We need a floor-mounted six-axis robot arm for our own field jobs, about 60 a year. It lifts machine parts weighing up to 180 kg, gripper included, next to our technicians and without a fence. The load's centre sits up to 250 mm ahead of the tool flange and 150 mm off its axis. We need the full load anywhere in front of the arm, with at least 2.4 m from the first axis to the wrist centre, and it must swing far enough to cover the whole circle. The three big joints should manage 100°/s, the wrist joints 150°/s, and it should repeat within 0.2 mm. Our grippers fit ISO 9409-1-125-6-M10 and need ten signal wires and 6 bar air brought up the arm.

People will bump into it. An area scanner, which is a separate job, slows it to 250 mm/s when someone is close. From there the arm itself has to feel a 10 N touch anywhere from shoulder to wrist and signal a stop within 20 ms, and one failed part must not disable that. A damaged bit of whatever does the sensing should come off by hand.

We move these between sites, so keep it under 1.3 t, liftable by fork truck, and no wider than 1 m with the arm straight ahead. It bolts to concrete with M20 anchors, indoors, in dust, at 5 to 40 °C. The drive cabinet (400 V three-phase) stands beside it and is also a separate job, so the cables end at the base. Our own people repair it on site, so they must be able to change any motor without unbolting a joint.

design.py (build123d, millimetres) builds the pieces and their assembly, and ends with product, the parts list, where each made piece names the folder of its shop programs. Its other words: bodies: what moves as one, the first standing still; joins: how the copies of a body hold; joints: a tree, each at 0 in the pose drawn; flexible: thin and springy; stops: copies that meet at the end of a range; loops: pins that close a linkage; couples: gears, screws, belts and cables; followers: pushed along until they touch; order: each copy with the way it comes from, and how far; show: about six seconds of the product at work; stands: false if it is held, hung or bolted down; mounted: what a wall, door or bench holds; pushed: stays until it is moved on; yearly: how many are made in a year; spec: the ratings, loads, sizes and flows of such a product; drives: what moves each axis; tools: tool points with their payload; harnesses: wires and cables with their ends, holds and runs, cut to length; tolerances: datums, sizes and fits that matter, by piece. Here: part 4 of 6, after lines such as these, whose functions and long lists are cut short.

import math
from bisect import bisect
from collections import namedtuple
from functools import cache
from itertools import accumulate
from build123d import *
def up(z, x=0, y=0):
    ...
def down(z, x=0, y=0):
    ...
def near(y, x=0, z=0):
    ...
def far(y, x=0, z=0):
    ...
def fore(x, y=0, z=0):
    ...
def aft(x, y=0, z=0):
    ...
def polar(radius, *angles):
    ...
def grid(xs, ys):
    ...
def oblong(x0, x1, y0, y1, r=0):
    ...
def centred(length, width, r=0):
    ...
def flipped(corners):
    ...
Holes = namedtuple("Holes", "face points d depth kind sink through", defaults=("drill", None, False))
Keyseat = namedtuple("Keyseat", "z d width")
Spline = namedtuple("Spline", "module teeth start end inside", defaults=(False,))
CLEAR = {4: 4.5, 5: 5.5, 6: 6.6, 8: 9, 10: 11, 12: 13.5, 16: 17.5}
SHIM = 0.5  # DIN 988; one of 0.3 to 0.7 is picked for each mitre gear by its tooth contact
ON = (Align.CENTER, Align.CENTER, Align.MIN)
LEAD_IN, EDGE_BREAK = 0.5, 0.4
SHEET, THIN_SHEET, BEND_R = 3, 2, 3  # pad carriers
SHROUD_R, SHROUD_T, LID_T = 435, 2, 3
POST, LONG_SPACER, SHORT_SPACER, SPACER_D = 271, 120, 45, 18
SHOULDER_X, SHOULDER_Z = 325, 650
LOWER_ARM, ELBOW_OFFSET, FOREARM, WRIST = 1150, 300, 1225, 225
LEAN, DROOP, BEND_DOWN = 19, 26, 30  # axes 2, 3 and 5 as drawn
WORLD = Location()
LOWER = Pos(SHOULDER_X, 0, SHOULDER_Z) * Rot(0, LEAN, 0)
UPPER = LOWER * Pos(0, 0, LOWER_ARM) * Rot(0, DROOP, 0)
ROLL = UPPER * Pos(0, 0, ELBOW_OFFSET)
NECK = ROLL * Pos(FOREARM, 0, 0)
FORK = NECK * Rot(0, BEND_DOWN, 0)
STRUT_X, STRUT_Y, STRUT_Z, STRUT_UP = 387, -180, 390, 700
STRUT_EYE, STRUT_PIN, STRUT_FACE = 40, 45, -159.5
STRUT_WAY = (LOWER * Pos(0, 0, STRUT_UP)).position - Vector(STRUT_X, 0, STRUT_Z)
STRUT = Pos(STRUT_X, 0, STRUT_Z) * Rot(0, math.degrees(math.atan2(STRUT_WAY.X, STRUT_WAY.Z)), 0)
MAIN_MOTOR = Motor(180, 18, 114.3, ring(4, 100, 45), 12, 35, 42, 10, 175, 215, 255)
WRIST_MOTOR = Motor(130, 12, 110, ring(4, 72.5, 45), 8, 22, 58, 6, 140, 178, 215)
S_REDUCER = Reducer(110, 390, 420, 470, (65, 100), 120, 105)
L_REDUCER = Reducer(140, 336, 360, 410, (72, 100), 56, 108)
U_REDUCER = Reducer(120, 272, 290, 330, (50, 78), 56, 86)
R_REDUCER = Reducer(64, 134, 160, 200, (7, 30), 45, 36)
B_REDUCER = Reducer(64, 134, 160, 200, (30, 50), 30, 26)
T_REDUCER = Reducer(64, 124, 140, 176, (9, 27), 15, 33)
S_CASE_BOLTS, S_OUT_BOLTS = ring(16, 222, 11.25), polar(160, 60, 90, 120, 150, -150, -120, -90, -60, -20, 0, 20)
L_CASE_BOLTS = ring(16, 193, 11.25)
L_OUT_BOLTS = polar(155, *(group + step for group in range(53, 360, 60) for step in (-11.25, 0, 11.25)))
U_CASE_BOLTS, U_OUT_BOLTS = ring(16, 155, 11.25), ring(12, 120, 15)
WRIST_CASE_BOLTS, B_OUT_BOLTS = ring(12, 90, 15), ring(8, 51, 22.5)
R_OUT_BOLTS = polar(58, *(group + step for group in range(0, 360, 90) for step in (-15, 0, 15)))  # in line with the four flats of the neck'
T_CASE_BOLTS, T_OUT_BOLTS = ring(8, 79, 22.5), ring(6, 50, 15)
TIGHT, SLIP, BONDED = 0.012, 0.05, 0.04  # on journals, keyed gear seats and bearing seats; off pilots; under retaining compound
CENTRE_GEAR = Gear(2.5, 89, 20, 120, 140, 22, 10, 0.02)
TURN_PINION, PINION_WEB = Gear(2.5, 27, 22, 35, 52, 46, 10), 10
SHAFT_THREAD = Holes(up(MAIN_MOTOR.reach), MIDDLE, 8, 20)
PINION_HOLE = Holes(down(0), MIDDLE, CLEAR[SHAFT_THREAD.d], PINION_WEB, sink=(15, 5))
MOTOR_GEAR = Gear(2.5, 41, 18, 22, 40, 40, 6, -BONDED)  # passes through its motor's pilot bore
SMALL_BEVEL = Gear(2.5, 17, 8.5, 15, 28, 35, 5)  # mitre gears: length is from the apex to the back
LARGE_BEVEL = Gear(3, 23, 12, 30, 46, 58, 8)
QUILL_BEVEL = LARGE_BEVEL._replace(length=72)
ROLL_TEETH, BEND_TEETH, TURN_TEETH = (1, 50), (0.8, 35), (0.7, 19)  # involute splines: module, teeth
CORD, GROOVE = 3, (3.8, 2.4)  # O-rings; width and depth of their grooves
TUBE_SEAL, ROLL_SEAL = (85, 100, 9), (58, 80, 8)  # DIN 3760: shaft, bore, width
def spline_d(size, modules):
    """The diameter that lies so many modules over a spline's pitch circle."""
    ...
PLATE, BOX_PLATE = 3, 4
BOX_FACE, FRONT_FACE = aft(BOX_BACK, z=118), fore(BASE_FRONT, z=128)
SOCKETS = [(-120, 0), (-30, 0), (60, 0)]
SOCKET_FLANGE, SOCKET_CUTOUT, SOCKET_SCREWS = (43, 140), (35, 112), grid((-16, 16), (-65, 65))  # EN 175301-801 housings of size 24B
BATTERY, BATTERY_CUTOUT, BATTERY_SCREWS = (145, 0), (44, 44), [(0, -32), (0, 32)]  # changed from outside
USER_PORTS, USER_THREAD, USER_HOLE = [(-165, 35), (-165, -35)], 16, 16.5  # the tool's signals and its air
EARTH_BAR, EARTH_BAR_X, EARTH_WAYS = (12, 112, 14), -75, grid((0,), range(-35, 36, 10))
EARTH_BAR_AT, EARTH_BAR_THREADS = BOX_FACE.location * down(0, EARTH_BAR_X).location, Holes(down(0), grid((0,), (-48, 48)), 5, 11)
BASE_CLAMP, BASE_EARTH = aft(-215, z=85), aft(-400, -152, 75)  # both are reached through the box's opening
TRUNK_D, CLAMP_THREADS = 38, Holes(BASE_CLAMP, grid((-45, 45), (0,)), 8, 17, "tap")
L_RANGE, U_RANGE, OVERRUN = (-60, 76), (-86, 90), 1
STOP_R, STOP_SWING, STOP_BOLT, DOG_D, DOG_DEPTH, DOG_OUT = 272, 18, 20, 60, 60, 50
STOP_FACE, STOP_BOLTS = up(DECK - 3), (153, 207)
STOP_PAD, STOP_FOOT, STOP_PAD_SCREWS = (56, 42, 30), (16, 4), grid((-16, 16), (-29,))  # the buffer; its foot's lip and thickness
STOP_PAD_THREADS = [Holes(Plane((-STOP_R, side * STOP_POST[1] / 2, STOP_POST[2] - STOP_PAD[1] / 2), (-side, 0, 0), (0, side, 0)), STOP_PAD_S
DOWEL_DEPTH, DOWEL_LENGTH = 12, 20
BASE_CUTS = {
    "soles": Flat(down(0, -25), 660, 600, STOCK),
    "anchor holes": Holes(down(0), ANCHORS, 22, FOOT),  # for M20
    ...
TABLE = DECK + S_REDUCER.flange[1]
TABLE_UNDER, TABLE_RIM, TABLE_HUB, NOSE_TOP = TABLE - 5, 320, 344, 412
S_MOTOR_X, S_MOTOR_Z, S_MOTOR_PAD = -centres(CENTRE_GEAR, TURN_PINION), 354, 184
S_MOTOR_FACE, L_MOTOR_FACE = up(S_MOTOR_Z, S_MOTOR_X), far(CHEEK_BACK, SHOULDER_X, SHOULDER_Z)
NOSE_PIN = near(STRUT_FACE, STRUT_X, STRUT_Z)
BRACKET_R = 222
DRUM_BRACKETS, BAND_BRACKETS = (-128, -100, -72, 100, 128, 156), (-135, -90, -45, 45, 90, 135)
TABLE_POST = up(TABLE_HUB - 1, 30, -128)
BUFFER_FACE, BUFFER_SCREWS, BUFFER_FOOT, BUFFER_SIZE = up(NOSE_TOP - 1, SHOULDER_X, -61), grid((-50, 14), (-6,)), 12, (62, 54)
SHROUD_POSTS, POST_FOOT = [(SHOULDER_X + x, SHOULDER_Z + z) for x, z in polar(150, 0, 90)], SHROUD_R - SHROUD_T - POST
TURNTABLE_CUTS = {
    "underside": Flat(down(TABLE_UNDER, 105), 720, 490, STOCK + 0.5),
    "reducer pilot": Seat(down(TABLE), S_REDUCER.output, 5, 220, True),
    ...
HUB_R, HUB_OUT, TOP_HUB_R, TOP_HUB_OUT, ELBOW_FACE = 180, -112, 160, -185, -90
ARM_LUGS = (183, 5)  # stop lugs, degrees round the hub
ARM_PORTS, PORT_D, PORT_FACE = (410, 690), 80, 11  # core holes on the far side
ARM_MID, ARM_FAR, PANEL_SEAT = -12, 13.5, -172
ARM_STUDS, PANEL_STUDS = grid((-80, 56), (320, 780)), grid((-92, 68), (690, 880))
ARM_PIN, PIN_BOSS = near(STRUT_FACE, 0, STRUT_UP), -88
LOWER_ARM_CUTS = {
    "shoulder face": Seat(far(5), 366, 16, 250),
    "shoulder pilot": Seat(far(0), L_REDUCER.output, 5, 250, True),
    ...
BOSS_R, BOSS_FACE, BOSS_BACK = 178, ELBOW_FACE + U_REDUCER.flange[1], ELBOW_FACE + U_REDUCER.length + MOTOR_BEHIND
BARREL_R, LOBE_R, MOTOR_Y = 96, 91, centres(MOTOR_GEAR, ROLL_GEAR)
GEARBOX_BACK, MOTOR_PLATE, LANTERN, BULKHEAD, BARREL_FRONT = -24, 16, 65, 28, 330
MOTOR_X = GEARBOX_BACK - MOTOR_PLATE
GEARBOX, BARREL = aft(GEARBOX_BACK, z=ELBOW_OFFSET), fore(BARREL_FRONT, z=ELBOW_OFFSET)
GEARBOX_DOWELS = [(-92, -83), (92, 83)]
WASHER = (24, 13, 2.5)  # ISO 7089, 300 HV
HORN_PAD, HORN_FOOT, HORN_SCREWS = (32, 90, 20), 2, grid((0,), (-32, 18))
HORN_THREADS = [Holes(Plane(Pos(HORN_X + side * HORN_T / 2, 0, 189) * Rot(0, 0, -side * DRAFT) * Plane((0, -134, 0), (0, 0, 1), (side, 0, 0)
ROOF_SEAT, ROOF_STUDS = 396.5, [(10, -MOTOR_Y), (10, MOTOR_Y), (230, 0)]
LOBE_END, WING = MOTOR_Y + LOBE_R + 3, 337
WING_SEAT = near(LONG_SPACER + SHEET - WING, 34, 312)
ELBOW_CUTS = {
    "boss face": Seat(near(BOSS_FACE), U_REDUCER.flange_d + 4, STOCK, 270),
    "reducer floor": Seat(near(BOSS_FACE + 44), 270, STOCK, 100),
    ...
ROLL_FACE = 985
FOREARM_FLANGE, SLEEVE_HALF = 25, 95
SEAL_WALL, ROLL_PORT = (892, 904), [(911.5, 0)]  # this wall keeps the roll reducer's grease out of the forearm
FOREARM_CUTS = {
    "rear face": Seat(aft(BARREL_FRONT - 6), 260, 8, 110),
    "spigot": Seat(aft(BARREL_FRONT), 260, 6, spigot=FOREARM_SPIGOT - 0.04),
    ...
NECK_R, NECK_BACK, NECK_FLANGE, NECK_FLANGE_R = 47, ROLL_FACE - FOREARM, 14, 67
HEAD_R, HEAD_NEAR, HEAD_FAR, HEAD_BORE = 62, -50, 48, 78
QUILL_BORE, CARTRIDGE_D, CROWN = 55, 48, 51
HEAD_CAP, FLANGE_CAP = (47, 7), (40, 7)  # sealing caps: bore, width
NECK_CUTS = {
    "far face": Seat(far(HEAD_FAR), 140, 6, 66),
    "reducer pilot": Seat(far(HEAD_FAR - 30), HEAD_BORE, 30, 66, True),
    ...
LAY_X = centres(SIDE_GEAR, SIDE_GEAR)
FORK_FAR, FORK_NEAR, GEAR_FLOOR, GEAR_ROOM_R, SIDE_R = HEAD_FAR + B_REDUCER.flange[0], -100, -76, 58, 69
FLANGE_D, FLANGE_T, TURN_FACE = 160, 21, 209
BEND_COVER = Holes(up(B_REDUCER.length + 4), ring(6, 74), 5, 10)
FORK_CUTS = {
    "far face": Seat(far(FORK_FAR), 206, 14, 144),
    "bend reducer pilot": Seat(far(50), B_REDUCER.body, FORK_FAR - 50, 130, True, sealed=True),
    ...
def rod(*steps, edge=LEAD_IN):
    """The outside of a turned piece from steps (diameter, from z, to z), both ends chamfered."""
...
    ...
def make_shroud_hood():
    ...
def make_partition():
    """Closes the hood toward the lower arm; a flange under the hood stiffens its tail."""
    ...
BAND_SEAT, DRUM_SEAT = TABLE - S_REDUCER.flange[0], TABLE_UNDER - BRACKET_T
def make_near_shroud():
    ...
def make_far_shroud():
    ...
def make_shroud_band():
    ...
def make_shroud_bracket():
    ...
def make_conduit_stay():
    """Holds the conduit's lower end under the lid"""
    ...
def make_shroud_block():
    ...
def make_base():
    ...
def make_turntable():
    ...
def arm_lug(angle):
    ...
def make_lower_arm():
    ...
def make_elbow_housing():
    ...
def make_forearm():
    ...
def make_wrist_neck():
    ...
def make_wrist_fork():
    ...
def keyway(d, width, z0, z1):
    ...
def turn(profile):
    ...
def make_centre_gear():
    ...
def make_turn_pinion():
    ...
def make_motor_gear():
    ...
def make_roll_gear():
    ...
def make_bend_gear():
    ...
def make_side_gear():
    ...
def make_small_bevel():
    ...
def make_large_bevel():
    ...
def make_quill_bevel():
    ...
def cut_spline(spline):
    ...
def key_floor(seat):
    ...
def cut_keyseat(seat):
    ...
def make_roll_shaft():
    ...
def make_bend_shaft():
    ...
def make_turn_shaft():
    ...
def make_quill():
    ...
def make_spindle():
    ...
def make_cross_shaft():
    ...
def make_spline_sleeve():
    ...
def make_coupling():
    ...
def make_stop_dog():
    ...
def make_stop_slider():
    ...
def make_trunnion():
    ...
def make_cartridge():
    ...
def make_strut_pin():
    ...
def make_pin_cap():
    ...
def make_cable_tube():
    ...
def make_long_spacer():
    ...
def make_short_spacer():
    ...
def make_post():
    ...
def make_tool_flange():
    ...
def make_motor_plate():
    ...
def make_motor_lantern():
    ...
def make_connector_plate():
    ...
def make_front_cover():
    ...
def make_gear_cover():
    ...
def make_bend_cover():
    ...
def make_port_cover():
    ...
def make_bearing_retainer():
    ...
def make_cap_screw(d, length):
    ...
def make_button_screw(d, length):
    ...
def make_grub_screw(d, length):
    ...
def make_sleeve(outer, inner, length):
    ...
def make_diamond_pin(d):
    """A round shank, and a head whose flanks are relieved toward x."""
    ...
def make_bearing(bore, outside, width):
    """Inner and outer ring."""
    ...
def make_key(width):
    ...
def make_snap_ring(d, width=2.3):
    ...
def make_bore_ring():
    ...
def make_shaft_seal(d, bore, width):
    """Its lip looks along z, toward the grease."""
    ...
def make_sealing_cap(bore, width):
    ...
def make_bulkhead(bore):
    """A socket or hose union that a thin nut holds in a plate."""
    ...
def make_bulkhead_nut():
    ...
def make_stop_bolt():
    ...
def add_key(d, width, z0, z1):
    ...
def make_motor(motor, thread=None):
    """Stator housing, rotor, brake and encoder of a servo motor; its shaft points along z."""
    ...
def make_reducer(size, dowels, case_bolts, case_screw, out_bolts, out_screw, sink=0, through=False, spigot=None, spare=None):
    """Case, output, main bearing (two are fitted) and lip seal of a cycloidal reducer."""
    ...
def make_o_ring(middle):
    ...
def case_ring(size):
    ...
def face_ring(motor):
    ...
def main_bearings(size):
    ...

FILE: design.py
def make_input(size, z0, z1, bore=0, key=None, socket=0, seat=None, collar=None, spline=None):
    """A reducer's input shaft, with a key and a collar for its gear, a spline, or a socket for the motor's shaft."""
    d = size.bore + TIGHT
    with BuildPart() as shaft:
        turn((rod((d, z0, 0.45 * size.length), (size.bore + 10, 0.45 * size.length, 0.6 * size.length), (d, 0.6 * size.length, z1)), bore and bored((bore, z0, z1))))
        if collar:
            discs(Plane.XY, *collar)
            cut_keyseat(seat)
        if spline:
            turn((rod((spline_d(spline, 1), spline.start, spline.end), edge=1), bored((size.bore - 3, spline.start, spline.end))))
            cut_spline(spline)
        if key:
            add_key(size.bore, *key)
        if socket:
            bores(up(z1), MAIN_MOTOR.shaft, -socket, 0)
            keyway(MAIN_MOTOR.shaft, MAIN_MOTOR.key, z1 - socket, z1)
    return shaft.part


def make_strut():
    """Tube and rod of the gas strut, each along z from its eye. It is pinned and unpinned empty, and charged in place through its valve."""
    eye = near(STRUT_EYE / 2)
    with BuildPart() as tube:
        discs(eye, 68, 0, STRUT_EYE)
        spun([(0, 20), (18, 20), (18, 60), (45, 75, 5), (45, 640, 5), (20.05, 640), (20.05, 600), (36, 600), (36, 100), (0, 100)])
        discs(fore(40, z=88), 12, 0, 16)
        for z in {z for _, z in GUARD_SCREWS}:
            prism(near(-37, 0, z), outline(centred(64, 30, 4)), STRUT_Y - GUARD_Y - SHEET - 37)
        bores(near(GUARD_Y + SHEET - STRUT_Y), 6, -14, 0, GUARD_SCREWS)
        bores(eye, STRUT_PIN + 0.02, 0, STRUT_EYE)
    with BuildPart() as plunger:
        discs(eye, 68, 0, STRUT_EYE)
        spun([(0, -20), (18, -20), (18, -45), (20, -45), (20, -400), (35.95, -400), (35.95, -430), (0, -430)])
        bores(eye, STRUT_PIN + 0.02, 0, STRUT_EYE)
    return tube.part, plunger.part


def make_slip_ring():
    """Stator on four posts, and rotor with its terminal block."""
    high = NECK_FLANGE + R_REDUCER.flange[0]
    with BuildPart() as stator:
        spun([(81, 0), (99, 0), (99, high), (74.1, high), (74.1, 8), (81, 8)])
        discs(Plane.XY, 12, 0, SLIP_HIGH, SLIP_SCREWS)
        bores(Plane.XY, CLEAR[5], 0, SLIP_HIGH, SLIP_SCREWS)
    with BuildPart() as rotor:
        spun(oblong(NECK_FLANGE_R + SLIP, 74, 9, high))
        prism(up(high - 1), Rot(0, 0, SLIP_TURN) * outline(oblong(-73, -67.5, -8, 8)), 11)
    return stator.part, rotor.part


SLIP_BACK = ROLL_FACE - R_REDUCER.flange[0]
SLIP_HIGH = COLLAR_X - GAP - THIN_SHEET - SLIP_BACK


def make_conduit_clamp():
    """Its lid opens to take the conduit; drawn shut, without hinge and latch"""
    half = CONDUIT_D / 2 + 3
    top = CLAMP_HIGH + half
    with BuildPart() as clamp:
        prism(fore(-12), outline([(-36, 0), (36, 0), (36, 16, 3), (half, 16), (half, top, half - 1), (-half, top, half - 1), (-half, 16), (-36, 16, 3)]), 24)
        bores(fore(-12, z=CLAMP_HIGH), CONDUIT_D, 0, 24)
        bores(Plane.XY, 6, 0, 13, CLAMP_SCREWS)
    return clamp.part


CLIP_AT, TRUNK_CLAMP_T = (0, 34, TRUNK_D / 2 + 2), 20


def make_harness_clip():
    with BuildPart() as clip:
        discs(fore(-10, *CLIP_AT[1:]), TRUNK_D + 4, 0, 20)
        prism(Plane.XY, outline(oblong(-10, 10, -10, 30)), 3)
        bores(fore(-10, *CLIP_AT[1:]), TRUNK_D, 0, 20)
        bores(Plane.XY, CLEAR[8], 0, 3)
    return clip.part


def make_trunk_clamp():
    with BuildPart() as clamp:
        prism(Plane.XY, outline(centred(114, TRUNK_D + 20, 12)), TRUNK_CLAMP_T)
        bores(Plane.XY, TRUNK_D, 0, TRUNK_CLAMP_T)
        bores(Plane.XY, CLEAR[8], 0, TRUNK_CLAMP_T, CLAMP_THREADS.points)
    return clamp.part


def make_tie_mount():
    with BuildPart() as mount:
        prism(Plane.XY, outline(centred(19, 19, 2)), 1)
        prism(Plane.XY, outline(centred(10, 4)), MOUNT_HIGH)
        prism(up(1), outline(centred(6, 4)), 2, Mode.SUBTRACT)
    return mount.part


def make_grommet():
    (flange, barb, bore, hole), lip = (d / 2 for d in (*GROMMET[:3], LEAD_HOLE)), GROMMET[3]
    with BuildPart() as grommet:
        spun([(bore, -SHEET - lip, 1), (hole - LEAD_IN, -SHEET - lip), (barb, -SHEET), (hole, -SHEET), (hole, 0), (flange, 0), (flange, lip, 1), (bore, lip, 1)])
    return grommet.part


def make_socket():
    """Sunk in the plate, without its locking levers and with a few of its pins"""
    with BuildPart() as socket:
        prism(Plane.XY, outline(centred(*SOCKET_FLANGE, 5)), 4)
        prism(Plane.XY, outline(centred(*SOCKET_CUTOUT, 3), 0.5), -30)
        prism(up(4), outline(centred(*SOCKET_CUTOUT, 5), 3), -16, Mode.SUBTRACT)
        discs(up(-12), 2.5, 0, 10, grid((-8, 0, 8), range(-40, 41, 20)))
        bores(Plane.XY, CLEAR[4], 0, 4, SOCKET_SCREWS)
    return socket.part


def make_earth_bar():
    wide, _, high = EARTH_BAR
    with BuildPart() as bar:
        Box(*EARTH_BAR, align=ON)
        discs(fore(wide / 2, z=high - 5), 6, 0, 4, [(y, 0) for _, y in EARTH_WAYS])  # its clamping screws
        bores(up(high), 5.5, -10, 0, EARTH_WAYS)
        machine({"threads": EARTH_BAR_THREADS})
    return bar.part


def make_battery():
    with BuildPart() as pack:
        prism(Plane.XY, outline(centred(56, 78, 5)), PLATE)
        add(drafted(down(0), centred(*BATTERY_CUTOUT, 5), 28, 3, inset=0.5))
        bores(Plane.XY, CLEAR[5], 0, PLATE, BATTERY_SCREWS)
    return pack.part


def make_stop_buffer():
    (wide, high, thick), (lip, foot) = STOP_PAD, STOP_FOOT
    with BuildPart() as buffer:
        add(drafted(Plane.XY, centred(wide, high, 3), thick, 2, 0))
        prism(Plane.XY, outline(oblong(-wide / 2, wide / 2, -high / 2 - lip, 0, 3)), foot)
        bores(Plane.XY, CLEAR[6], 0, foot, STOP_PAD_SCREWS)
    return buffer.part


def make_buffer():
    """Each slope lies flat against the flank of the arm's lug that meets it."""
    width, high = BUFFER_SIZE
    slopes = []
    for angle, limit, side in zip(ARM_LUGS, L_RANGE, (-1, 1)):
        (x0, z0), (x1, z1) = ((x, z + SHOULDER_Z - BUFFER_FACE.origin.Z) for x, z, *_ in arm_lug(angle - limit - side * OVERRUN)[::side][:2])
        slopes.append([(x1, 0), (x1, z1), (x1 + (x0 - x1) * (high - z1) / (z0 - z1), high)])
    with BuildPart() as buffer:
        prism(near(width / 2), outline(slopes[0] + slopes[1][::-1]), width)
        bores(Plane.XY, CLEAR[16], 0, high, BUFFER_SCREWS)
        bores(Plane.XY, 26, BUFFER_FOOT, high, BUFFER_SCREWS)
    return buffer.part


def make_elbow_buffer():
    with BuildPart() as buffer:
        Box(*HORN_PAD, align=ON)
        bores(Plane.XY, CLEAR[6], 0, HORN_PAD[2], HORN_SCREWS)
        bores(Plane.XY, 11, HORN_FOOT, HORN_PAD[2], HORN_SCREWS)
    return buffer.part


def make_bumper():
    return boss(Plane.XY, 76, 10, 4)


# ---------------------------------------------------------------- places

X, Y, Z = Vector(1, 0, 0), Vector(0, 1, 0), Vector(0, 0, 1)


def point(frame, *xyz):
    return [round(v, 3) for v in (frame * Pos(*xyz)).position]


def way(frame, *xyz):
    return [round(v, 6) for v in (frame * Pos(Vector(*xyz).normalized())).position - frame.position]


def shaft(frame, along, key=1):
    """A shaft's place, with its key up or down."""
    return frame * Plane((0, 0, 0), (0, 0, key), along).location


def screwed(frame, holes, grip=None):
    """Screws that go into tapped holes through grip, or that sit in counterbores."""
    return on(frame, holes.face, holes.points, -holes.sink[1] if grip is None else grip)


def keys(frame, name):
    return [frame * key_floor(seat).location for seat in KEYSEATS[name]]


def races(frame, size):
    return [frame * Pos(0, 0, z) for z in main_bearings(size)]


S_AT, L_AT, U_AT = down(TABLE).location, far(0, SHOULDER_X, SHOULDER_Z).location, UPPER * far(ELBOW_FACE).location
R_AT, B_AT, T_AT = ROLL * aft(ROLL_FACE).location, NECK * far(HEAD_FAR).location, FORK * aft(TURN_FACE).location
S_SPARE = Holes(down(S_REDUCER.flange[0]), polar(BRACKET_R, *BAND_BRACKETS), 8, 16)
L_SPARE = Holes(down(L_REDUCER.flange[0]), PARTITION_STUDS, 8, 16)
R_SPARE = Holes(down(R_REDUCER.flange[0]), SLIP_SCREWS, 5, 12)

MAIN_MOTORS = [S_MOTOR_FACE.location * Rot(180, 0, 90), L_MOTOR_FACE.location * Rot(180, 0, 180), UPPER * far(BOSS_BACK).location * Rot(180, 0, 90)]
MAIN_ROTORS = [MAIN_MOTORS[0] * Rot(0, 0, -90), L_MOTOR_FACE.location * Rot(180, 0, 0), UPPER * far(BOSS_BACK).location * Rot(180, 0, 0)]
PINION_AT = Pos(S_MOTOR_X, 0, S_MOTOR_Z - MAIN_MOTOR.reach - PINION_WEB)
WRIST_MOTORS = [shaft(ROLL * Pos(x, y), X) for x, y in ((MOTOR_X, -MOTOR_Y), (MOTOR_X, MOTOR_Y), (MOTOR_X - LANTERN, 0))]
WRIST_ROTORS = [*WRIST_MOTORS[:2], WRIST_MOTORS[2] * Rot(0, 0, 180)]
KEY_UP, KEY_DOWN = shaft(ROLL, X), shaft(ROLL, X, -1)
LAY = FORK * Pos(LAY_X, 0)
CROSS = [shaft(NECK, -Y), shaft(LAY * Rot(0, BEND_DOWN, 0), -Y, -1)]
LAST = shaft(LAY * Rot(BEND_DOWN, 0, 0), X)
PINS = [NOSE_PIN.location, LOWER * ARM_PIN.location]
CLAMPS = [STAY_CLAMP, *(LOWER * Plane((0, PANEL_Y + SHEET, z), Z, Y).location for z in PANEL_CLAMPS), UPPER * ELBOW_CLAMP]
CLIP = TABLE_POST.offset(LONG_SPACER).location * Rot(0, 0, 90)
USER_AT = [on(WORLD, BOX_FACE, [low], BOX_PLATE) + on(UPPER, aft(REAR), [high]) for low, high in zip(USER_PORTS, ELBOW_PORTS)]
HORN_PADS = [UPPER * holes.face.location for holes in HORN_THREADS]
L_OUT, U_OUT = LOWER * far(0).location, LOWER * far(ELBOW_FACE, 0, LOWER_ARM).location
FLANGE_AT = FORK * fore(WRIST).location
SMALL_BEVELS = [shaft(NECK, -X, -1), *CROSS, LAST]
SMALL_SHIMS = [*(at * Pos(0, 0, SMALL_BEVEL.length) for at in SMALL_BEVELS), *(at * Pos(0, 0, -GEAR_FLOOR) for at in CROSS), KEY_UP * Pos(0, 0, QUILL_BACK - SHIM - 0.1)]
B_INPUT, T_INPUT = shaft(NECK * Pos(0, HEAD_FAR), Y, -1), LAST * Pos(0, 0, TURN_FACE - LAY_X) * Rot(180, 0, 0)
INPUT_KEYSEATS = Keyseat(-1, 30, 8), Keyseat(77, 15, 5)

# Dowels: the copy that each is pressed into, its frame and its hole
DOWELS = {
    "S case": ("Base-1", WORLD, BASE_CUTS["case dowel"]), "S output": ("Turntable-1", WORLD, TURNTABLE_CUTS["output dowel"]),
    "L case": ("Turntable-1", WORLD, TURNTABLE_CUTS["case dowel"]), "L output": ("Lower arm-1", LOWER, LOWER_ARM_CUTS["shoulder dowel"]),
    "U case": ("Elbow housing-1", UPPER, ELBOW_CUTS["case dowel"]), "U output": ("Lower arm-1", LOWER, LOWER_ARM_CUTS["elbow dowel"]),
    "forearm": ("Elbow housing-1", UPPER, ELBOW_CUTS["forearm dowel"]),
    **{f"plate {k}": ("Elbow housing-1", UPPER, ELBOW_CUTS["dowel holes"]._replace(points=[spot])) for k, spot in enumerate(GEARBOX_DOWELS, 1)},
    "R case": ("Forearm-1", ROLL, FOREARM_CUTS["case dowel"]), "R output": ("Wrist neck-1", NECK, NECK_CUTS["roll dowel"]),
    "B case": ("Wrist fork-1", FORK, FORK_CUTS["bend dowel"]), "B output": ("Wrist neck-1", NECK, NECK_CUTS["bend dowel"]),
    "T case": ("Wrist fork-1", FORK, FORK_CUTS["turn dowel"]),
    "T output": ("Tool flange-1", FLANGE_AT, Holes(down(TURN_FACE - WRIST), flipped(FLANGE_CUTS["output dowel"].points), 6, DOWEL_DEPTH)),
}
DOWEL_AT = {name: screwed(frame, hole, 1 - DOWEL_DEPTH)[0] * Rot(0, 0, math.degrees(math.atan2(*hole.points[0][::-1]))) for name, (_, frame, hole) in DOWELS.items()}
DOWEL_KINDS = {"Dowel": ["plate 1"],
               **{kind: [name for name, (*_, hole) in DOWELS.items() if hole.d == d and name != "plate 1"] for kind, d in (("Wrist dowel", 6), ("Main dowel", 10))}}
BRACKETS = [Pos(0, 0, z) * Rot(0, 0, a) for z, angles in ((BAND_SEAT, BAND_BRACKETS), (DRUM_SEAT, DRUM_BRACKETS)) for a in angles]


def clocked(axis, case_at, output_at=None):
    """The size of a reducer's two dowels, and where they enter its case and its output."""
    spots = [(frame.inverse() * DOWEL_AT[f"{axis} {part}"]).position for part, frame in (("case", case_at), ("output", output_at or case_at))]
    return [DOWELS[f"{axis} case"][2].d, *((spot.X, spot.Y) for spot in spots)]


def snap_rings(frame, name):
    return [frame * Pos(0, 0, z) for z in SNAP_RINGS[name][1]]


def across(*points):
    return [(x, -y, z) for x, y, z in points][::-1]


def rolled(quarters, *points):
    return [tuple(Vector(p).rotate(Axis.X, 90 * quarters)) for p in points]


ON_ROOF = ROOF + GAP / 2
TO_CHIN = (60, -343, 110), (118, -343, 125), (138, -312, 165), (169, -282, 182)
TO_FRONT = (300, -200, 195), (285, -212, 268)
ROUND_KNEE = (99, -322, 289), (50, -343, 289)
OVER_CORNER = (-292, -343, 315), (-275, -343, 400), (-268, -341, 447), (-255, -310, ON_ROOF), (-225, -283, ON_ROOF)
TO_BROW = (-20, -276, ON_ROOF), (60, -240, ON_ROOF), (128, -214, ON_ROOF)
FROM_BROW = (118, -76, ON_ROOF), (50, -95, ON_ROOF)
NEXT_ROW = (937, -103.5, 15), (937, -103, -70), (937, -99, -99), (937, -63, -103)
# Each chain: its frame, then its pads in turn: copy, the end that it is entered at, and the length and way of the lead to it
CHAINS = {
    "strut": (STRUT, [
        ("Nose pad-1", 1), ("Guard pad-1", 1, 270, (5, -244, 95), (-70, -243, 80), (-98, -239, 76), (-100, -212, 74), (-100, -186, 88)), ("Guard pad-2", 1, 160),
        ("Guard pad-3", 2, 220, (-100, -182, 455), (-90, -192, 492), (-55, -228, 520), "guard", 170, (50, -222, 540), (78, -186, 548), (94, -182, 545)), ("Guard pad-4", 2, 160)]),
    "panel": (LOWER, [
        ("Side pad-1", 1), ("Side pad-2", 1, 155), ("Side pad-3", 1, 160, (-76, -300, 680)), ("Cap pad-2", 1, 155, (-76, -300, 870)), ("Side pad-6", 2, 155, (52, -300, 870)),
        ("Side pad-5", 2, 160, (52, -300, 680)), ("Side pad-4", 2, 155), ("Cap pad-1", 1, 165, (66, -300, 230))]),
    "arm": (LOWER, [
        ("Wide pad-2", 1), ("Wide pad-1", 2, 270, (-85, 23, 740), (-85, 23, 600)),
        ("Edge pad-4", 1, 345, (115, 23, 562), (139, 19, 545), (142, 6, 510), (142, -5, 450), (142, -18, 422), (142, -36, 405)), ("Edge pad-5", 1, 160), ("Short edge pad-2", 1, 150, (142, -60, 745), (142, -86, 780)),
        ("Short edge pad-3", 1, 125, (142, -90, 935)),
        ("Dome pad-1", 1, 330, (158, -105, 1075), (158, -150, 1072), (140, -184, 1058), (102, -191, 1048), (60, -191, 1044), (35, -191, 1025), (15, -191, 1035)),
        ("Dome pad-2", 1, 115, (110, -191, 1150)), ("Dome pad-3", 1, 115, (0, -191, 1260)), ("Dome pad-4", 1, 115, (-110, -191, 1150)),
        ("Long edge pad-1", 2, 355, (-15, -191, 1035), (-35, -191, 1025), (-60, -191, 1044), (-102, -191, 1048), (-155, -184, 1042), (-173, -150, 1030), (-173, -105, 1008)),
        ("Edge pad-3", 2, 245, (-173, -90, 790), (-173, -55, 740)), ("Edge pad-2", 2, 160), ("Short edge pad-1", 2, 130), ("Edge pad-1", 2, 130, (-173, -52, 214))]),
    "near": (UPPER, [
        ("Right lower pad-1", 1), ("Right chin pad-1", 1, 295, *TO_CHIN), ("Front pad-1", 2, 215, *TO_FRONT), ("Square pad-1", 2, 250, *ROUND_KNEE), ("Right rear pad-1", 2, 155),
        ("Corner pad-1", 2, 315, *OVER_CORNER), ("Right brow pad-1", 1, 325, *TO_BROW), ("Square pad-5", 2, 205, *FROM_BROW), ("Square pad-3", 2, 155),
        ("Wide pad-4", 1, 235, (-325, -112, ON_ROOF), (-339, -138, 447), (-341, -185, 428), (-341, -218, 402)), ("Wide pad-3", 1, 265)]),
    "far": (UPPER, [
        ("Square pad-4", 1), ("Square pad-6", 1, 155), ("Left brow pad-1", 2, 205, *across(*FROM_BROW)), ("Corner pad-2", 2, 325, *across(*TO_BROW)), ("Left rear pad-1", 1, 315, *across(*OVER_CORNER)),
        ("Square pad-2", 1, 155), ("Front pad-2", 1, 250, *across(*ROUND_KNEE)), ("Left chin pad-1", 2, 215, *across(*TO_FRONT)), ("Left lower pad-1", 2, 295, *across(*TO_CHIN)),
        ("Motor pad-2", 2, 240, (-80, 343, 80), (-95, 343, 20), (-132, 343, -25)), ("Motor pad-1", 2, 190, (6, 343, -142)),
        ("Under pad-1", 1, 370, (175, 343, -18), (235, 343, 8), (272, 322, 12), (285, 270, 28), (298, 215, 55)), ("Rim pad-2", 1, 280, *((6 + x, 196, z - 14) for x, z in polar(232, 334, 316))),
        ("Rim pad-1", 1, 330, *((6 + x, 196, z - 14) for x, z in polar(232, 261, 243, 224)))]),
    "forearm": (ROLL, [
        ("Forearm pad-1", 1), ("Forearm pad-2", 1, 155), ("Forearm pad-3", 1, 155), ("Forearm pad-6", 2, 260, *NEXT_ROW), ("Forearm pad-5", 2, 155), ("Forearm pad-4", 2, 155),
        ("Forearm pad-7", 1, 260, *rolled(1, *((409, y, z) for _, y, z in NEXT_ROW))), ("Forearm pad-8", 1, 155), ("Forearm pad-9", 1, 155),
        ("Forearm pad-12", 2, 260, *rolled(2, *NEXT_ROW)), ("Forearm pad-11", 2, 155), ("Forearm pad-10", 2, 155)]),
    "collar": (ROLL, [("Collar pad-2", 1), ("Collar pad-3", 1, 115, (1022.5, -97, 0)), ("Collar pad-4", 1, 115, (1022.5, 0, -97)), ("Collar pad-1", 1, 115, (1022.5, 97, 0))]),
    "wrist": (FORK, [("Wrist shell-1", 1), ("Inner wrist shell-1", 2, 105, (160, -115, 0))]),  # goes on from the collar's, through the slip ring
}
FEEDS = [name for name in CHAINS if name != "wrist"]

# Every pad as it is fitted: its copy's name, kind and place
SKIN = [(f"{kind}-{k}", kind, at) for kind, pad in PADS.items() for k, at in enumerate(pad.places, 1)]
ENTRY = {hull: end for _, stops in CHAINS.values() for hull, end, *_ in stops}
TRAYS = [at * PADS[kind].seat * Rot(0, 0, 180 * (ENTRY[hull] - 1)) for hull, kind, at in SKIN]  # J1 looks toward the incoming lead
MAGNETS = [at * foot for _, kind, at in SKIN for foot, _ in PADS[kind].feet]


def numbers(name, *which):
    return [f"{name}-{k}" for k in which]


def span(name, first, last):
    return numbers(name, *range(first, last + 1))


def pads(*kinds):
    return [hull for hull, kind, _ in SKIN if kind in kinds]


# What each pad's magnets cling to
CLAD = {
    "Strut guard-1": pads("Guard pad", "Nose pad"),
    "Arm carrier-1": pads("Edge pad", "Short edge pad", "Long edge pad") + span("Wide pad", 1, 2),
    "Lower arm-1": pads("Dome pad"),
    "Panel carrier-1": pads("Side pad", "Cap pad"),
    "Motor guard rim-1": pads("Rim pad", "Under pad"),
    "Elbow carrier-1": span("Wide pad", 3, 4) + pads("Square pad", "Corner pad", "Front pad", "Motor pad", *(f"{hand} {kind} pad" for hand in ("Right", "Left") for kind in ("rear", "lower", "chin", "brow"))),
    "Forearm carrier-1": pads("Forearm pad"),
    "Collar carrier-1": pads("Collar pad"),
    "Wrist fork-1": pads("Wrist shell", "Inner wrist shell"),
}

# Bearings: type, bore, outside, width, places
BEARINGS = {
    "Roll shaft bearing": (6011, 55, 90, 18, [KEY_UP * Pos(0, 0, BULKHEAD)]),
    "Bend shaft bearing": (6807, 35, 47, 7, [KEY_UP, KEY_UP * Pos(0, 0, BEND_END - 7)]),
    "Quill bearing": (6006, 30, 55, 13, [KEY_UP * Pos(0, 0, z) for z in QUILL_BEARINGS]),
    "Turn shaft bearing": (6803, *STEADY, [KEY_UP * Pos(0, 0, z) for z in STEADIES]),
    "Cross bearing": (6002, 15, 32, 9, [at * Pos(0, 0, z) for at in CROSS for z in (35.5, 67)]),
    "Fork bearing": (6915, 75, 105, 16, [CROSS[0] * Pos(0, 0, 58)]),
}

# Screws: standard, thread, length, places. Cap screws are of class 12.9; all are set in medium thread locker, which also seals grease plugs and through holes.
CAP, BUTTON, GRUB, TAPPING = "ISO4762 M", "ISO7380 M", "ISO4026 M", "TAPPING "
SCREWS = {
    "Base bolt": (CAP, 12, 55, screwed(WORLD, BASE_CUTS["reducer threads"], 35)),
    "Turntable bolt": (CAP, 16, 55, screwed(WORLD, TURNTABLE_CUTS["reducer bolt holes"])),
    "Main motor bolt": (CAP, 12, 35, [place for at in MAIN_MOTORS for place in on(at, down(-MAIN_MOTOR.flange), MAIN_MOTOR.bolts)]),
    "Pinion screw": (BUTTON, SHAFT_THREAD.d, 20, screwed(PINION_AT, PINION_HOLE)),
    "Cheek bolt": (CAP, 12, 50, screwed(WORLD, TURNTABLE_CUTS["shoulder threads"], 28)),
    "Shoulder bolt": (CAP, 16, 120, screwed(LOWER, LOWER_ARM_CUTS["shoulder bolt holes"])),
    "Elbow bolt": (CAP, 16, 100, screwed(LOWER, LOWER_ARM_CUTS["elbow bolt holes"])),
    "Boss bolt": (CAP, 12, 50, screwed(UPPER, ELBOW_CUTS["reducer threads"], 28)),
    "Pin bolt": (CAP, 12, 25, [at * Pos(0, 0, PIN_END + PIN_CAP[1]) for at in PINS]),
    "Forearm bolt": (CAP, 12, 50, screwed(UPPER, ELBOW_CUTS["forearm threads"], FOREARM_FLANGE + WASHER[2])),
    "Gearbox screw": (CAP, 8, 30, screwed(UPPER, ELBOW_CUTS["gearbox threads"], MOTOR_PLATE)),
    "Wrist motor screw": (CAP, 8, 25, [place for at in WRIST_MOTORS[:2] for place in on(at, down(-WRIST_MOTOR.flange), WRIST_MOTOR.bolts)]),
    "Lantern screw": (CAP, 8, 90, on(WRIST_MOTORS[2], down(-WRIST_MOTOR.flange), WRIST_MOTOR.bolts)),
    "Retainer screw": (BUTTON, 6, 12, screwed(UPPER, ELBOW_CUTS["retainer threads"], PLATE)),
    "Roll case screw": (CAP, 8, 30, screwed(ROLL, FOREARM_CUTS["reducer threads"], 14)),
    "Neck screw": (CAP, 8, 30, on(NECK, fore(NECK_BACK + NECK_FLANGE), R_OUT_BOLTS)),
    "Bend case screw": (CAP, 8, 25, screwed(FORK, FORK_CUTS["bend reducer threads"], 11)),
    "Head bolt": (CAP, 10, 70, screwed(NECK, NECK_CUTS["reducer threads"], B_REDUCER.length - 10)),
    "Bend cover screw": (BUTTON, 5, 10, screwed(B_AT, BEND_COVER, PLATE)),
    "Trunnion screw": (CAP, 6, 30, screwed(CROSS[0], TRUNNION_CUTS["screw holes"])),
    "Cartridge screw": (BUTTON, 6, 12, screwed(shaft(LAY, -Y), CARTRIDGE_CUTS["screw holes"])),
    "Gear cover screw": (BUTTON, 5, 10, screwed(FORK, FORK_CUTS["cover threads"], PLATE)),
    "Turn case screw": (CAP, 8, 25, screwed(FORK, FORK_CUTS["turn reducer threads"], 9)),
    "Flange bolt": (CAP, 10, 25, screwed(FLANGE_AT, FLANGE_CUTS["bolt holes"])),
    "Box screw": (CAP, 6, 12, screwed(WORLD, BASE_CUTS["box threads"], BOX_PLATE)),
    "Front cover screw": (CAP, 6, 12, screwed(WORLD, BASE_CUTS["front threads"], PLATE)),
    "Socket screw": (BUTTON, 4, 8, [place for at in on(WORLD, BOX_FACE, SOCKETS) for place in on(at, up(BOX_PLATE + 4), SOCKET_SCREWS)]),
    "Battery screw": (BUTTON, 5, 8, on(BOX_FACE.location * Pos(*BATTERY), up(BOX_PLATE + PLATE), BATTERY_SCREWS)),
    "Port screw": (BUTTON, 5, 10, [place for k in (1, 2) for place in screwed(LOWER, LOWER_ARM_CUTS[f"port threads {k}"], PLATE)]),
    "Bracket screw": (CAP, 8, 16, on(WORLD, up(BAND_SEAT + BRACKET_T), polar(BRACKET_R, *BAND_BRACKETS)) + screwed(WORLD, TURNTABLE_CUTS["bracket threads"], BRACKET_T)),
    "Shroud screw": (BUTTON, 5, 8, [at * fore(SHROUD_R, z=BRACKET_HOLE).location for at in BRACKETS]),
    "Stay screw": (CAP, 8, 16, screwed(WORLD, TURNTABLE_CUTS["stay threads"], BRACKET_T)),
    "Buffer screw": (CAP, 16, 35, screwed(WORLD, TURNTABLE_CUTS["buffer threads"], BUFFER_FOOT)),
    "Clip screw": (CAP, 8, 35, screwed(WORLD, CLAMP_THREADS, TRUNK_CLAMP_T)),
    "Post screw": (CAP, 8, 140, screwed(WORLD, TURNTABLE_CUTS["post thread"], LONG_SPACER + 3)),
    "Partition screw": (BUTTON, 8, 60, on(WORLD, near(PARTITION_Y, SHOULDER_X, SHOULDER_Z), PARTITION_STUDS)),
    "Panel screw": (CAP, 8, 140, screwed(LOWER, LOWER_ARM_CUTS["panel threads"], LONG_SPACER + SHEET)),
    "Roof screw": (BUTTON, 8, 60, screwed(UPPER, ELBOW_CUTS["roof threads"], SHORT_SPACER + SHEET)),
    "Arm carrier screw": (BUTTON, 6, 12, screwed(LOWER, LOWER_ARM_CUTS["carrier threads"], SHEET)),
    "Strut guard screw": (BUTTON, 6, 12, on(STRUT, near(GUARD_Y), GUARD_SCREWS)),
    "Motor guard screw": (BUTTON, 6, 12, screwed(UPPER, ELBOW_CUTS["guard threads"], SHEET)),
    "Forearm carrier screw": (BUTTON, 6, 12, [place for side in ("upper", "lower") for place in screwed(ROLL, FOREARM_CUTS[f"{side} threads"], THIN_SHEET)]),
    "Clamp screw": (BUTTON, 6, 12, [place for at, grip in zip(CLAMPS, (BRACKET_T, SHEET, SHEET, SHEET)) for place in on(at, down(-grip), CLAMP_SCREWS)]),
    "Slip ring screw": (CAP, 5, 45, on(ROLL, fore(COLLAR_X - GAP), SLIP_SCREWS)),
    "Earth screw": (CAP, 8, 12, screwed(WORLD, BASE_CUTS["earth thread"], 1)),  # over the ring terminal
    "Wing screw": (CAP, 8, 140, screwed(UPPER, ELBOW_CUTS["wing thread"], LONG_SPACER + SHEET)),
    "Guard post screw": (BUTTON, 8, 16, on(UPPER, near(BOSS_BACK), GUARD_POSTS) + on(UPPER, far(WING), flipped(GUARD_POSTS))),
    "Shroud post stud": (GRUB, 8, 20, screwed(WORLD, TURNTABLE_CUTS["shroud post threads"], 10)),
    "Shroud post screw": (BUTTON, 8, 16, screwed(WORLD, TURNTABLE_CUTS["shroud post threads"], POST + SHROUD_T)),
    "Grease plug": (GRUB, 10, 12, [place for frame, cuts in ((WORLD, TURNTABLE_CUTS), (UPPER, ELBOW_CUTS), (ROLL, FOREARM_CUTS), (NECK, NECK_CUTS), (FORK, FORK_CUTS))
                                   for title, cut in cuts.items() if "port" in title for place in screwed(frame, cut, -1)]),
    "Drain plug": (GRUB, 12, 12, screwed(WORLD, BASE_CUTS["drain thread"], -1)),
    "Block screw": (TAPPING, 4.2, 13, on(LID.location * Pos(*BLOCK_AT), down(-LID_T), BLOCK_SCREWS)),
    "Stop buffer screw": (BUTTON, 6, 12, [place for holes in STOP_PAD_THREADS for place in screwed(STOP_FACE.location, holes, STOP_FOOT[1])]),
    "Elbow buffer screw": (BUTTON, 6, 12, [place for holes in HORN_THREADS for place in screwed(UPPER, holes, HORN_FOOT)]),
    "Hatch screw": (BUTTON, 4, 6, screwed(UPPER, REAR_HATCH_THREADS, SHEET) + screwed(UPPER, SIDE_HATCH_THREADS, THIN_SHEET)),
    "Earth bar screw": (BUTTON, 5, 12, on(EARTH_BAR_AT, down(-BOX_PLATE), EARTH_BAR_THREADS.points)),
}


def screws(name):
    standard, d, length, places = SCREWS[name]
    screw = {CAP: make_cap_screw, GRUB: make_grub_screw}.get(standard, make_button_screw)(d, length)
    return [at * screw for at in places]


def rings(name, outer):
    _, *sizes, places = BEARINGS[name]
    return placed(make_bearing(*sizes)[outer], places)


def placed(piece, places):
    return [at * piece for at in places]


if __name__ == "__main__":
    main_motor, wrist_motor = make_motor(MAIN_MOTOR, SHAFT_THREAD), make_motor(WRIST_MOTOR)
    s_reducer = make_reducer(S_REDUCER, clocked("S", S_AT), S_CASE_BOLTS, 12, S_OUT_BOLTS, 16, spare=S_SPARE)
    l_reducer = make_reducer(L_REDUCER, clocked("L", L_AT, L_OUT), L_CASE_BOLTS, 12, flipped(L_OUT_BOLTS), 16, spare=L_SPARE)
    u_reducer = make_reducer(U_REDUCER, clocked("U", U_AT, U_OUT), U_CASE_BOLTS, 12, U_OUT_BOLTS, 16)
    r_reducer = make_reducer(R_REDUCER, clocked("R", R_AT), WRIST_CASE_BOLTS, 8, R_OUT_BOLTS, 8, sink=9, spigot=(QUILL_BORE, 47, 0), spare=R_SPARE)
    b_reducer = make_reducer(B_REDUCER, clocked("B", B_AT), WRIST_CASE_BOLTS, 8, B_OUT_BOLTS, 10, sink=-9, through=True, spigot=(HEAD_BORE, 56, 15), spare=BEND_COVER)
    t_reducer = make_reducer(T_REDUCER, clocked("T", T_AT), T_CASE_BOLTS, 8, flipped(T_OUT_BOLTS), 10, sink=9)
    strut, slip_ring = make_strut(), make_slip_ring()
    assembly = Compound(children=[
        WORLD * make_base(),  # Base-1
        BOX_FACE.location * make_connector_plate(),  # Connector plate-1
        EARTH_BAR_AT * make_earth_bar(),  # Earth bar-1
        *placed(make_socket(), on(WORLD, BOX_FACE, SOCKETS, BOX_PLATE)),  # Socket
        BOX_FACE.location * Pos(*BATTERY, BOX_PLATE) * make_battery(),  # Encoder battery-1
        *placed(make_bulkhead(11), USER_AT[0]),  # Tool socket
        *placed(make_bulkhead(6), USER_AT[1]),  # Air union
        *placed(make_bulkhead_nut(), [at * down(-wall).location for pair in USER_AT for at, wall in zip(pair, (BOX_PLATE, SHEET))]),  # Bulkhead nut
        STOP_FACE.location * make_stop_slider(),  # Stop slider-1
        *placed(make_stop_bolt(), screwed(WORLD, BASE_CUTS["stop threads"], 0)),  # Stop bolt
        *placed(make_stop_buffer(), [STOP_FACE.location * holes.face.location for holes in STOP_PAD_THREADS]),  # Stop buffer
        down(TABLE_UNDER + DOG_DEPTH, STOP_R).location * make_stop_dog(),  # Stop dog-1
        FRONT_FACE.location * make_front_cover(),  # Front cover-1
        S_AT * s_reducer[0],  # S reducer case-1
        S_AT * s_reducer[1],  # S reducer output-1
        *placed(s_reducer[2], races(S_AT, S_REDUCER)),  # S main bearing
        S_AT * s_reducer[3],  # S lip seal-1
        S_AT * Pos(0, 0, S_REDUCER.o_ring) * make_o_ring(case_ring(S_REDUCER)),  # S case O-ring-1
        S_AT * make_input(S_REDUCER, -25, 105, TUBE_SEAL[1], (CENTRE_GEAR.key, -24, -4)),  # S reducer input-1
        Pos(0, 0, TABLE + 3) * make_centre_gear(),  # Centre gear-1
        PINION_AT * make_turn_pinion(),  # Turn pinion-1
        WORLD * make_turntable(),  # Turntable-1
        WORLD * make_cable_tube(),  # Cable tube-1
        *placed(make_shaft_seal(*TUBE_SEAL), [Pos(0, 0, TABLE + 24 - TUBE_SEAL[2]), BASE_CUTS["seal seat"].face.location]),  # Tube seal
        *placed(main_motor[0], MAIN_MOTORS),  # Main stator
        *placed(main_motor[1], MAIN_ROTORS),  # Main rotor
        *placed(main_motor[2], MAIN_MOTORS),  # Main brake
        *placed(main_motor[3], MAIN_MOTORS),  # Main encoder
        *placed(make_o_ring(face_ring(MAIN_MOTOR)), [at * Pos(0, 0, CORD / 2 - GROOVE[1]) for at in MAIN_MOTORS]),  # Main motor O-ring
        BUFFER_FACE.location * make_buffer(),  # Shoulder buffer-1
        L_AT * l_reducer[0],  # L reducer case-1
        L_OUT * l_reducer[1],  # L reducer output-1
        *placed(l_reducer[2], races(L_AT, L_REDUCER)),  # L main bearing
        L_AT * l_reducer[3],  # L lip seal-1
        L_AT * Pos(0, 0, L_REDUCER.o_ring) * make_o_ring(case_ring(L_REDUCER)),  # L case O-ring-1
        L_AT * make_input(L_REDUCER, 20, L_REDUCER.length + 24, socket=38),  # L reducer input-1
        LOWER * make_lower_arm(),  # Lower arm-1
        *placed(make_port_cover(), [LOWER * far(PORT_FACE, ARM_MID, z).location for z in ARM_PORTS]),  # Port cover
        STRUT * Pos(0, STRUT_Y) * strut[0],  # Strut tube-1
        STRUT * Pos(0, STRUT_Y, STRUT_WAY.length) * strut[1],  # Strut rod-1
        *placed(make_strut_pin(), PINS),  # Strut pin
        *placed(make_pin_cap(), [at * Pos(0, 0, PIN_END) for at in PINS]),  # Pin cap
        U_AT * u_reducer[0],  # U reducer case-1
        U_OUT * u_reducer[1],  # U reducer output-1
        *placed(u_reducer[2], races(U_AT, U_REDUCER)),  # U main bearing
        U_AT * u_reducer[3],  # U lip seal-1
        U_AT * Pos(0, 0, U_REDUCER.o_ring) * make_o_ring(case_ring(U_REDUCER)),  # U case O-ring-1
        U_AT * make_input(U_REDUCER, 20, U_REDUCER.length + 24, socket=38),  # U reducer input-1
        UPPER * make_elbow_housing(),  # Elbow housing-1
        UPPER * GEARBOX.location * make_motor_plate(),  # Motor plate-1
        *placed(make_sleeve(6, 0, DOWEL_LENGTH), map(DOWEL_AT.get, DOWEL_KINDS["Dowel"])),  # Dowel
        *placed(make_diamond_pin(6), map(DOWEL_AT.get, DOWEL_KINDS["Wrist dowel"])),  # Wrist dowel
        *placed(make_diamond_pin(10), map(DOWEL_AT.get, DOWEL_KINDS["Main dowel"])),  # Main dowel
        *placed(make_elbow_buffer(), HORN_PADS),  # Elbow buffer
        ROLL * aft(MOTOR_X).location * make_motor_lantern(),  # Motor lantern-1
        *placed(wrist_motor[0], WRIST_MOTORS),  # Wrist stator
        *placed(wrist_motor[1], WRIST_ROTORS),  # Wrist rotor
        *placed(wrist_motor[2], WRIST_MOTORS),  # Wrist brake
        *placed(wrist_motor[3], WRIST_MOTORS),  # Wrist encoder
        *placed(make_o_ring(face_ring(WRIST_MOTOR)), [at * Pos(0, 0, CORD / 2 - GROOVE[1]) for at in WRIST_MOTORS]),  # Wrist motor O-ring
        *placed(make_motor_gear(), [WRIST_ROTORS[0] * Pos(0, 0, WRIST_MOTOR.reach) * Rot(180, 0, 0), WRIST_ROTORS[1] * Pos(0, 0, WRIST_MOTOR.reach - MOTOR_GEAR.length)]),  # Motor gear
        KEY_UP * Pos(0, 0, ROLL_GEAR_AT) * make_roll_gear(),  # Roll gear-1
        KEY_UP * Pos(0, 0, BEND_GEAR_AT) * make_bend_gear(),  # Bend gear-1
        KEY_DOWN * make_coupling(),  # Coupling-1
        ROLL * aft(BULKHEAD).location * make_bearing_retainer(),  # Bearing retainer-1
        KEY_UP * make_roll_shaft(),  # Roll shaft-1
        KEY_UP * make_bend_shaft(),  # Bend shaft-1

        KEY_DOWN * make_turn_shaft(),  # Turn shaft-1
        KEY_DOWN * make_spline_sleeve(),  # Spline sleeve-1
        *placed(make_snap_ring(55), snap_rings(KEY_UP, "Roll shaft")),  # Roll snap ring
        *placed(make_snap_ring(35), snap_rings(KEY_UP, "Bend shaft")),  # Bend snap ring
        *placed(make_snap_ring(17, 1.75), snap_rings(KEY_DOWN, "Turn shaft")),  # Turn snap ring
        KEY_UP * Pos(0, 0, STEADIES[0] - BORE_RING[1]) * make_bore_ring(),  # Bore snap ring-1
        *placed(make_snap_ring(15), snap_rings(KEY_UP, "Spindle") + snap_rings(CROSS[0], "Cross shaft") + snap_rings(CROSS[1], "Cross shaft")),  # Small snap ring
        ROLL * make_forearm(),  # Forearm-1
        *placed(make_sleeve(*WASHER), screwed(UPPER, ELBOW_CUTS["forearm threads"], FOREARM_FLANGE)),  # Forearm washer
        KEY_UP * Pos(0, 0, SEAL_WALL[1] - ROLL_SEAL[2]) * make_shaft_seal(*ROLL_SEAL),  # Roll seal-1
        R_AT * r_reducer[0],  # R reducer case-1
        R_AT * r_reducer[1],  # R reducer output-1
        *placed(r_reducer[2], races(R_AT, R_REDUCER)),  # R main bearing
        R_AT * r_reducer[3],  # R lip seal-1
        R_AT * Pos(0, 0, R_REDUCER.o_ring) * make_o_ring(case_ring(R_REDUCER)),  # R case O-ring-1
        shaft(ROLL * Pos(ROLL_FACE, 0), -X) * make_input(R_REDUCER, 2, 89, 36.5, spline=Spline(*ROLL_TEETH, 66, 88)),  # R reducer input-1
        NECK * make_wrist_neck(),  # Wrist neck-1
        KEY_UP * make_quill(),  # Quill-1
        KEY_UP * Pos(0, 0, ROLL_FACE + 4) * make_sleeve(QUILL_SHIM[1] - 0.1, *QUILL_SHIM[::2]),  # Quill shim-1
        KEY_DOWN * make_spindle(),  # Spindle-1
        *placed(make_sleeve(NEEDLE[1], NEEDLE[0] + SLIP, NEEDLE[2]), [KEY_UP * Pos(0, 0, z) for z in (QUILL_BACK, QUILL_FRONT - NEEDLE[2])]),  # Needle bearing
        KEY_UP * Pos(0, 0, QUILL_FRONT) * make_sleeve(THRUST[1], THRUST[0] + SLIP, THRUST[2]),  # Thrust bearing-1
        shaft(NECK, -X) * make_quill_bevel(),  # Quill bevel-1
        shaft(NECK, Y, -1) * make_large_bevel(),  # Large bevel-1
        *placed(make_sleeve(42, 30.1, SHIM), [shaft(NECK, -X) * Pos(0, 0, QUILL_BEVEL.length), shaft(NECK, Y) * Pos(0, 0, LARGE_BEVEL.length)]),  # Large shim
        *placed(make_sleeve(21, 15.1, SHIM), SMALL_SHIMS),  # Small shim
        NECK * fore(HEAD_R - 12).location * make_sealing_cap(*HEAD_CAP),  # Head cap-1
        *placed(make_small_bevel(), SMALL_BEVELS),  # Small bevel
        *placed(make_cross_shaft(), CROSS),  # Cross shaft
        *placed(make_side_gear(), [at * Pos(0, 0, SIDE_GEAR_AT) * Rot(180, 0, 0) for at in CROSS]),  # Side gear
        *placed(make_key(6), keys(KEY_UP, "Roll shaft")),  # Large key
        *placed(make_key(8), keys(KEY_UP, "Quill") + [B_INPUT * key_floor(INPUT_KEYSEATS[0]).location]),  # Quill key
        *placed(make_key(5), keys(KEY_DOWN, "Spindle") + keys(CROSS[0], "Cross shaft") + keys(CROSS[1], "Cross shaft") + [T_INPUT * key_floor(INPUT_KEYSEATS[1]).location] + keys(KEY_UP, "Bend shaft")),  # Small key
        CROSS[0] * make_trunnion(),  # Trunnion-1
        shaft(LAY, -Y) * make_cartridge(),  # Cartridge-1
        B_AT * b_reducer[0],  # B reducer case-1
        B_AT * b_reducer[1],  # B reducer output-1
        *placed(b_reducer[2], races(B_AT, B_REDUCER)),  # B main bearing
        B_AT * b_reducer[3],  # B lip seal-1
        B_AT * Pos(0, 0, B_REDUCER.o_ring) * make_o_ring(case_ring(B_REDUCER)),  # B case O-ring-1
        B_INPUT * make_input(B_REDUCER, -20, 67, seat=INPUT_KEYSEATS[0], collar=(38, 10 + SHIM, 14)),  # B reducer input-1
        B_AT * BEND_COVER.face.location * make_bend_cover(),  # Bend cover-1
        FORK * make_wrist_fork(),  # Wrist fork-1
        FORK * near(FORK_NEAR).location * make_gear_cover(),  # Gear cover-1
        T_AT * t_reducer[0],  # T reducer case-1
        T_AT * t_reducer[1],  # T reducer output-1
        *placed(t_reducer[2], races(T_AT, T_REDUCER)),  # T main bearing
        T_AT * t_reducer[3],  # T lip seal-1
        T_AT * Pos(0, 0, T_REDUCER.o_ring) * make_o_ring(case_ring(T_REDUCER)),  # T case O-ring-1
        T_INPUT * make_input(T_REDUCER, 4, 87, seat=INPUT_KEYSEATS[1], collar=(21, 64.5, 68 - SHIM)),  # T reducer input-1
        FLANGE_AT * make_tool_flange(),  # Tool flange-1
        FLANGE_AT * Pos(0, 0, TURN_FACE - WRIST) * make_sealing_cap(*FLANGE_CAP),  # Flange cap-1
        *placed(make_shroud_bracket(), BRACKETS),  # Shroud bracket
        WORLD * make_shroud_band(),  # Shroud band-1
        WORLD * make_near_shroud(),  # Near shroud-1
        WORLD * make_far_shroud(),  # Far shroud-1
        WORLD * make_shroud_lid(),  # Shroud lid-1
        WORLD * make_shroud_hood(),  # Shroud hood-1
        WORLD * make_partition(),  # Partition-1
        LID.location * Pos(*BLOCK_AT) * make_shroud_block(),  # Shroud block-1
        WORLD * make_conduit_stay(),  # Conduit stay-1
        *placed(make_conduit_clamp(), CLAMPS),  # Conduit clamp
        BASE_CLAMP.location * make_trunk_clamp(),  # Trunk clamp-1
        CLIP * make_harness_clip(),  # Harness clip-1
        *placed(make_tie_mount(), TIE_MOUNTS.values()),  # Tie mount
        *placed(make_long_spacer(), [TABLE_POST.location, *on(LOWER, near(PANEL_SEAT), PANEL_STUDS), UPPER * WING_SEAT.location]),  # Long spacer
        *placed(make_post(), on(WORLD, far(POST_FOOT), flipped(SHROUD_POSTS)) + on(UPPER, far(BOSS_BACK + SHEET), flipped(GUARD_POSTS))),  # Post
        *placed(make_grommet(), [frame * plane.location for _, frame, plane in GROMMETS]),  # Grommet
        *placed(make_short_spacer(), screwed(L_AT, L_SPARE, 0) + on(UPPER, up(ROOF_SEAT), ROOF_STUDS)),  # Short spacer
        STRUT * make_strut_guard(),  # Strut guard-1
        LOWER * make_arm_carrier(),  # Arm carrier-1
        LOWER * make_panel_carrier(),  # Panel carrier-1
        UPPER * make_elbow_carrier(),  # Elbow carrier-1
        UPPER * make_rear_hatch(),  # Rear hatch-1
        UPPER * far(WING).location * make_side_hatch(),  # Side hatch-1
        UPPER * make_motor_guard(),  # Motor guard-1
        UPPER * make_motor_guard_rim(),  # Motor guard rim-1
        *placed(make_bumper(), on(UPPER, near(BOSS_BACK), BUMPERS)),  # Bumper
        *placed(make_forearm_carrier(), [ROLL, ROLL * Rot(180, 0, 0)]),  # Forearm carrier
        ROLL * fore(SLIP_BACK).location * slip_ring[0],  # Slip ring stator-1
        ROLL * fore(SLIP_BACK).location * slip_ring[1],  # Slip ring rotor-1
        ROLL * fore(SLIP_BACK + SLIP_HIGH).location * make_collar_carrier(),  # Collar carrier-1
        *placed(make_sensor_tray(), TRAYS),  # Sensor tray
        *placed(make_sensor_board(), [at * Pos(0, 0, BOARD_Z) for at in TRAYS]),  # Sensor board
        *placed(make_sleeve(MAGNET[0], 0, MAGNET[1]), MAGNETS),  # Magnet
        *placed(make_side_pad(), PADS["Side pad"].places),  # Side pad
        *placed(make_side_pad_back(), PADS["Side pad"].places),  # Side pad back
        *placed(make_cap_pad(), PADS["Cap pad"].places),  # Cap pad
        *placed(make_dome_pad(), PADS["Dome pad"].places),  # Dome pad
        *placed(make_edge_pad(), PADS["Edge pad"].places),  # Edge pad
        *placed(make_edge_pad_back(), PADS["Edge pad"].places),  # Edge pad back
        *placed(make_short_edge_pad(), PADS["Short edge pad"].places),  # Short edge pad
        *placed(make_short_edge_pad_back(), PADS["Short edge pad"].places),  # Short edge pad back
        *placed(make_long_edge_pad(), PADS["Long edge pad"].places),  # Long edge pad
        *placed(make_wide_pad(), PADS["Wide pad"].places),  # Wide pad
        *placed(make_wide_pad_back(), PADS["Wide pad"].places),  # Wide pad back
        *placed(make_guard_pad(), PADS["Guard pad"].places),  # Guard pad
        *placed(make_guard_pad_back(), PADS["Guard pad"].places),  # Guard pad back
        *placed(make_nose_pad(), PADS["Nose pad"].places),  # Nose pad
        *placed(make_square_pad(), PADS["Square pad"].places),  # Square pad
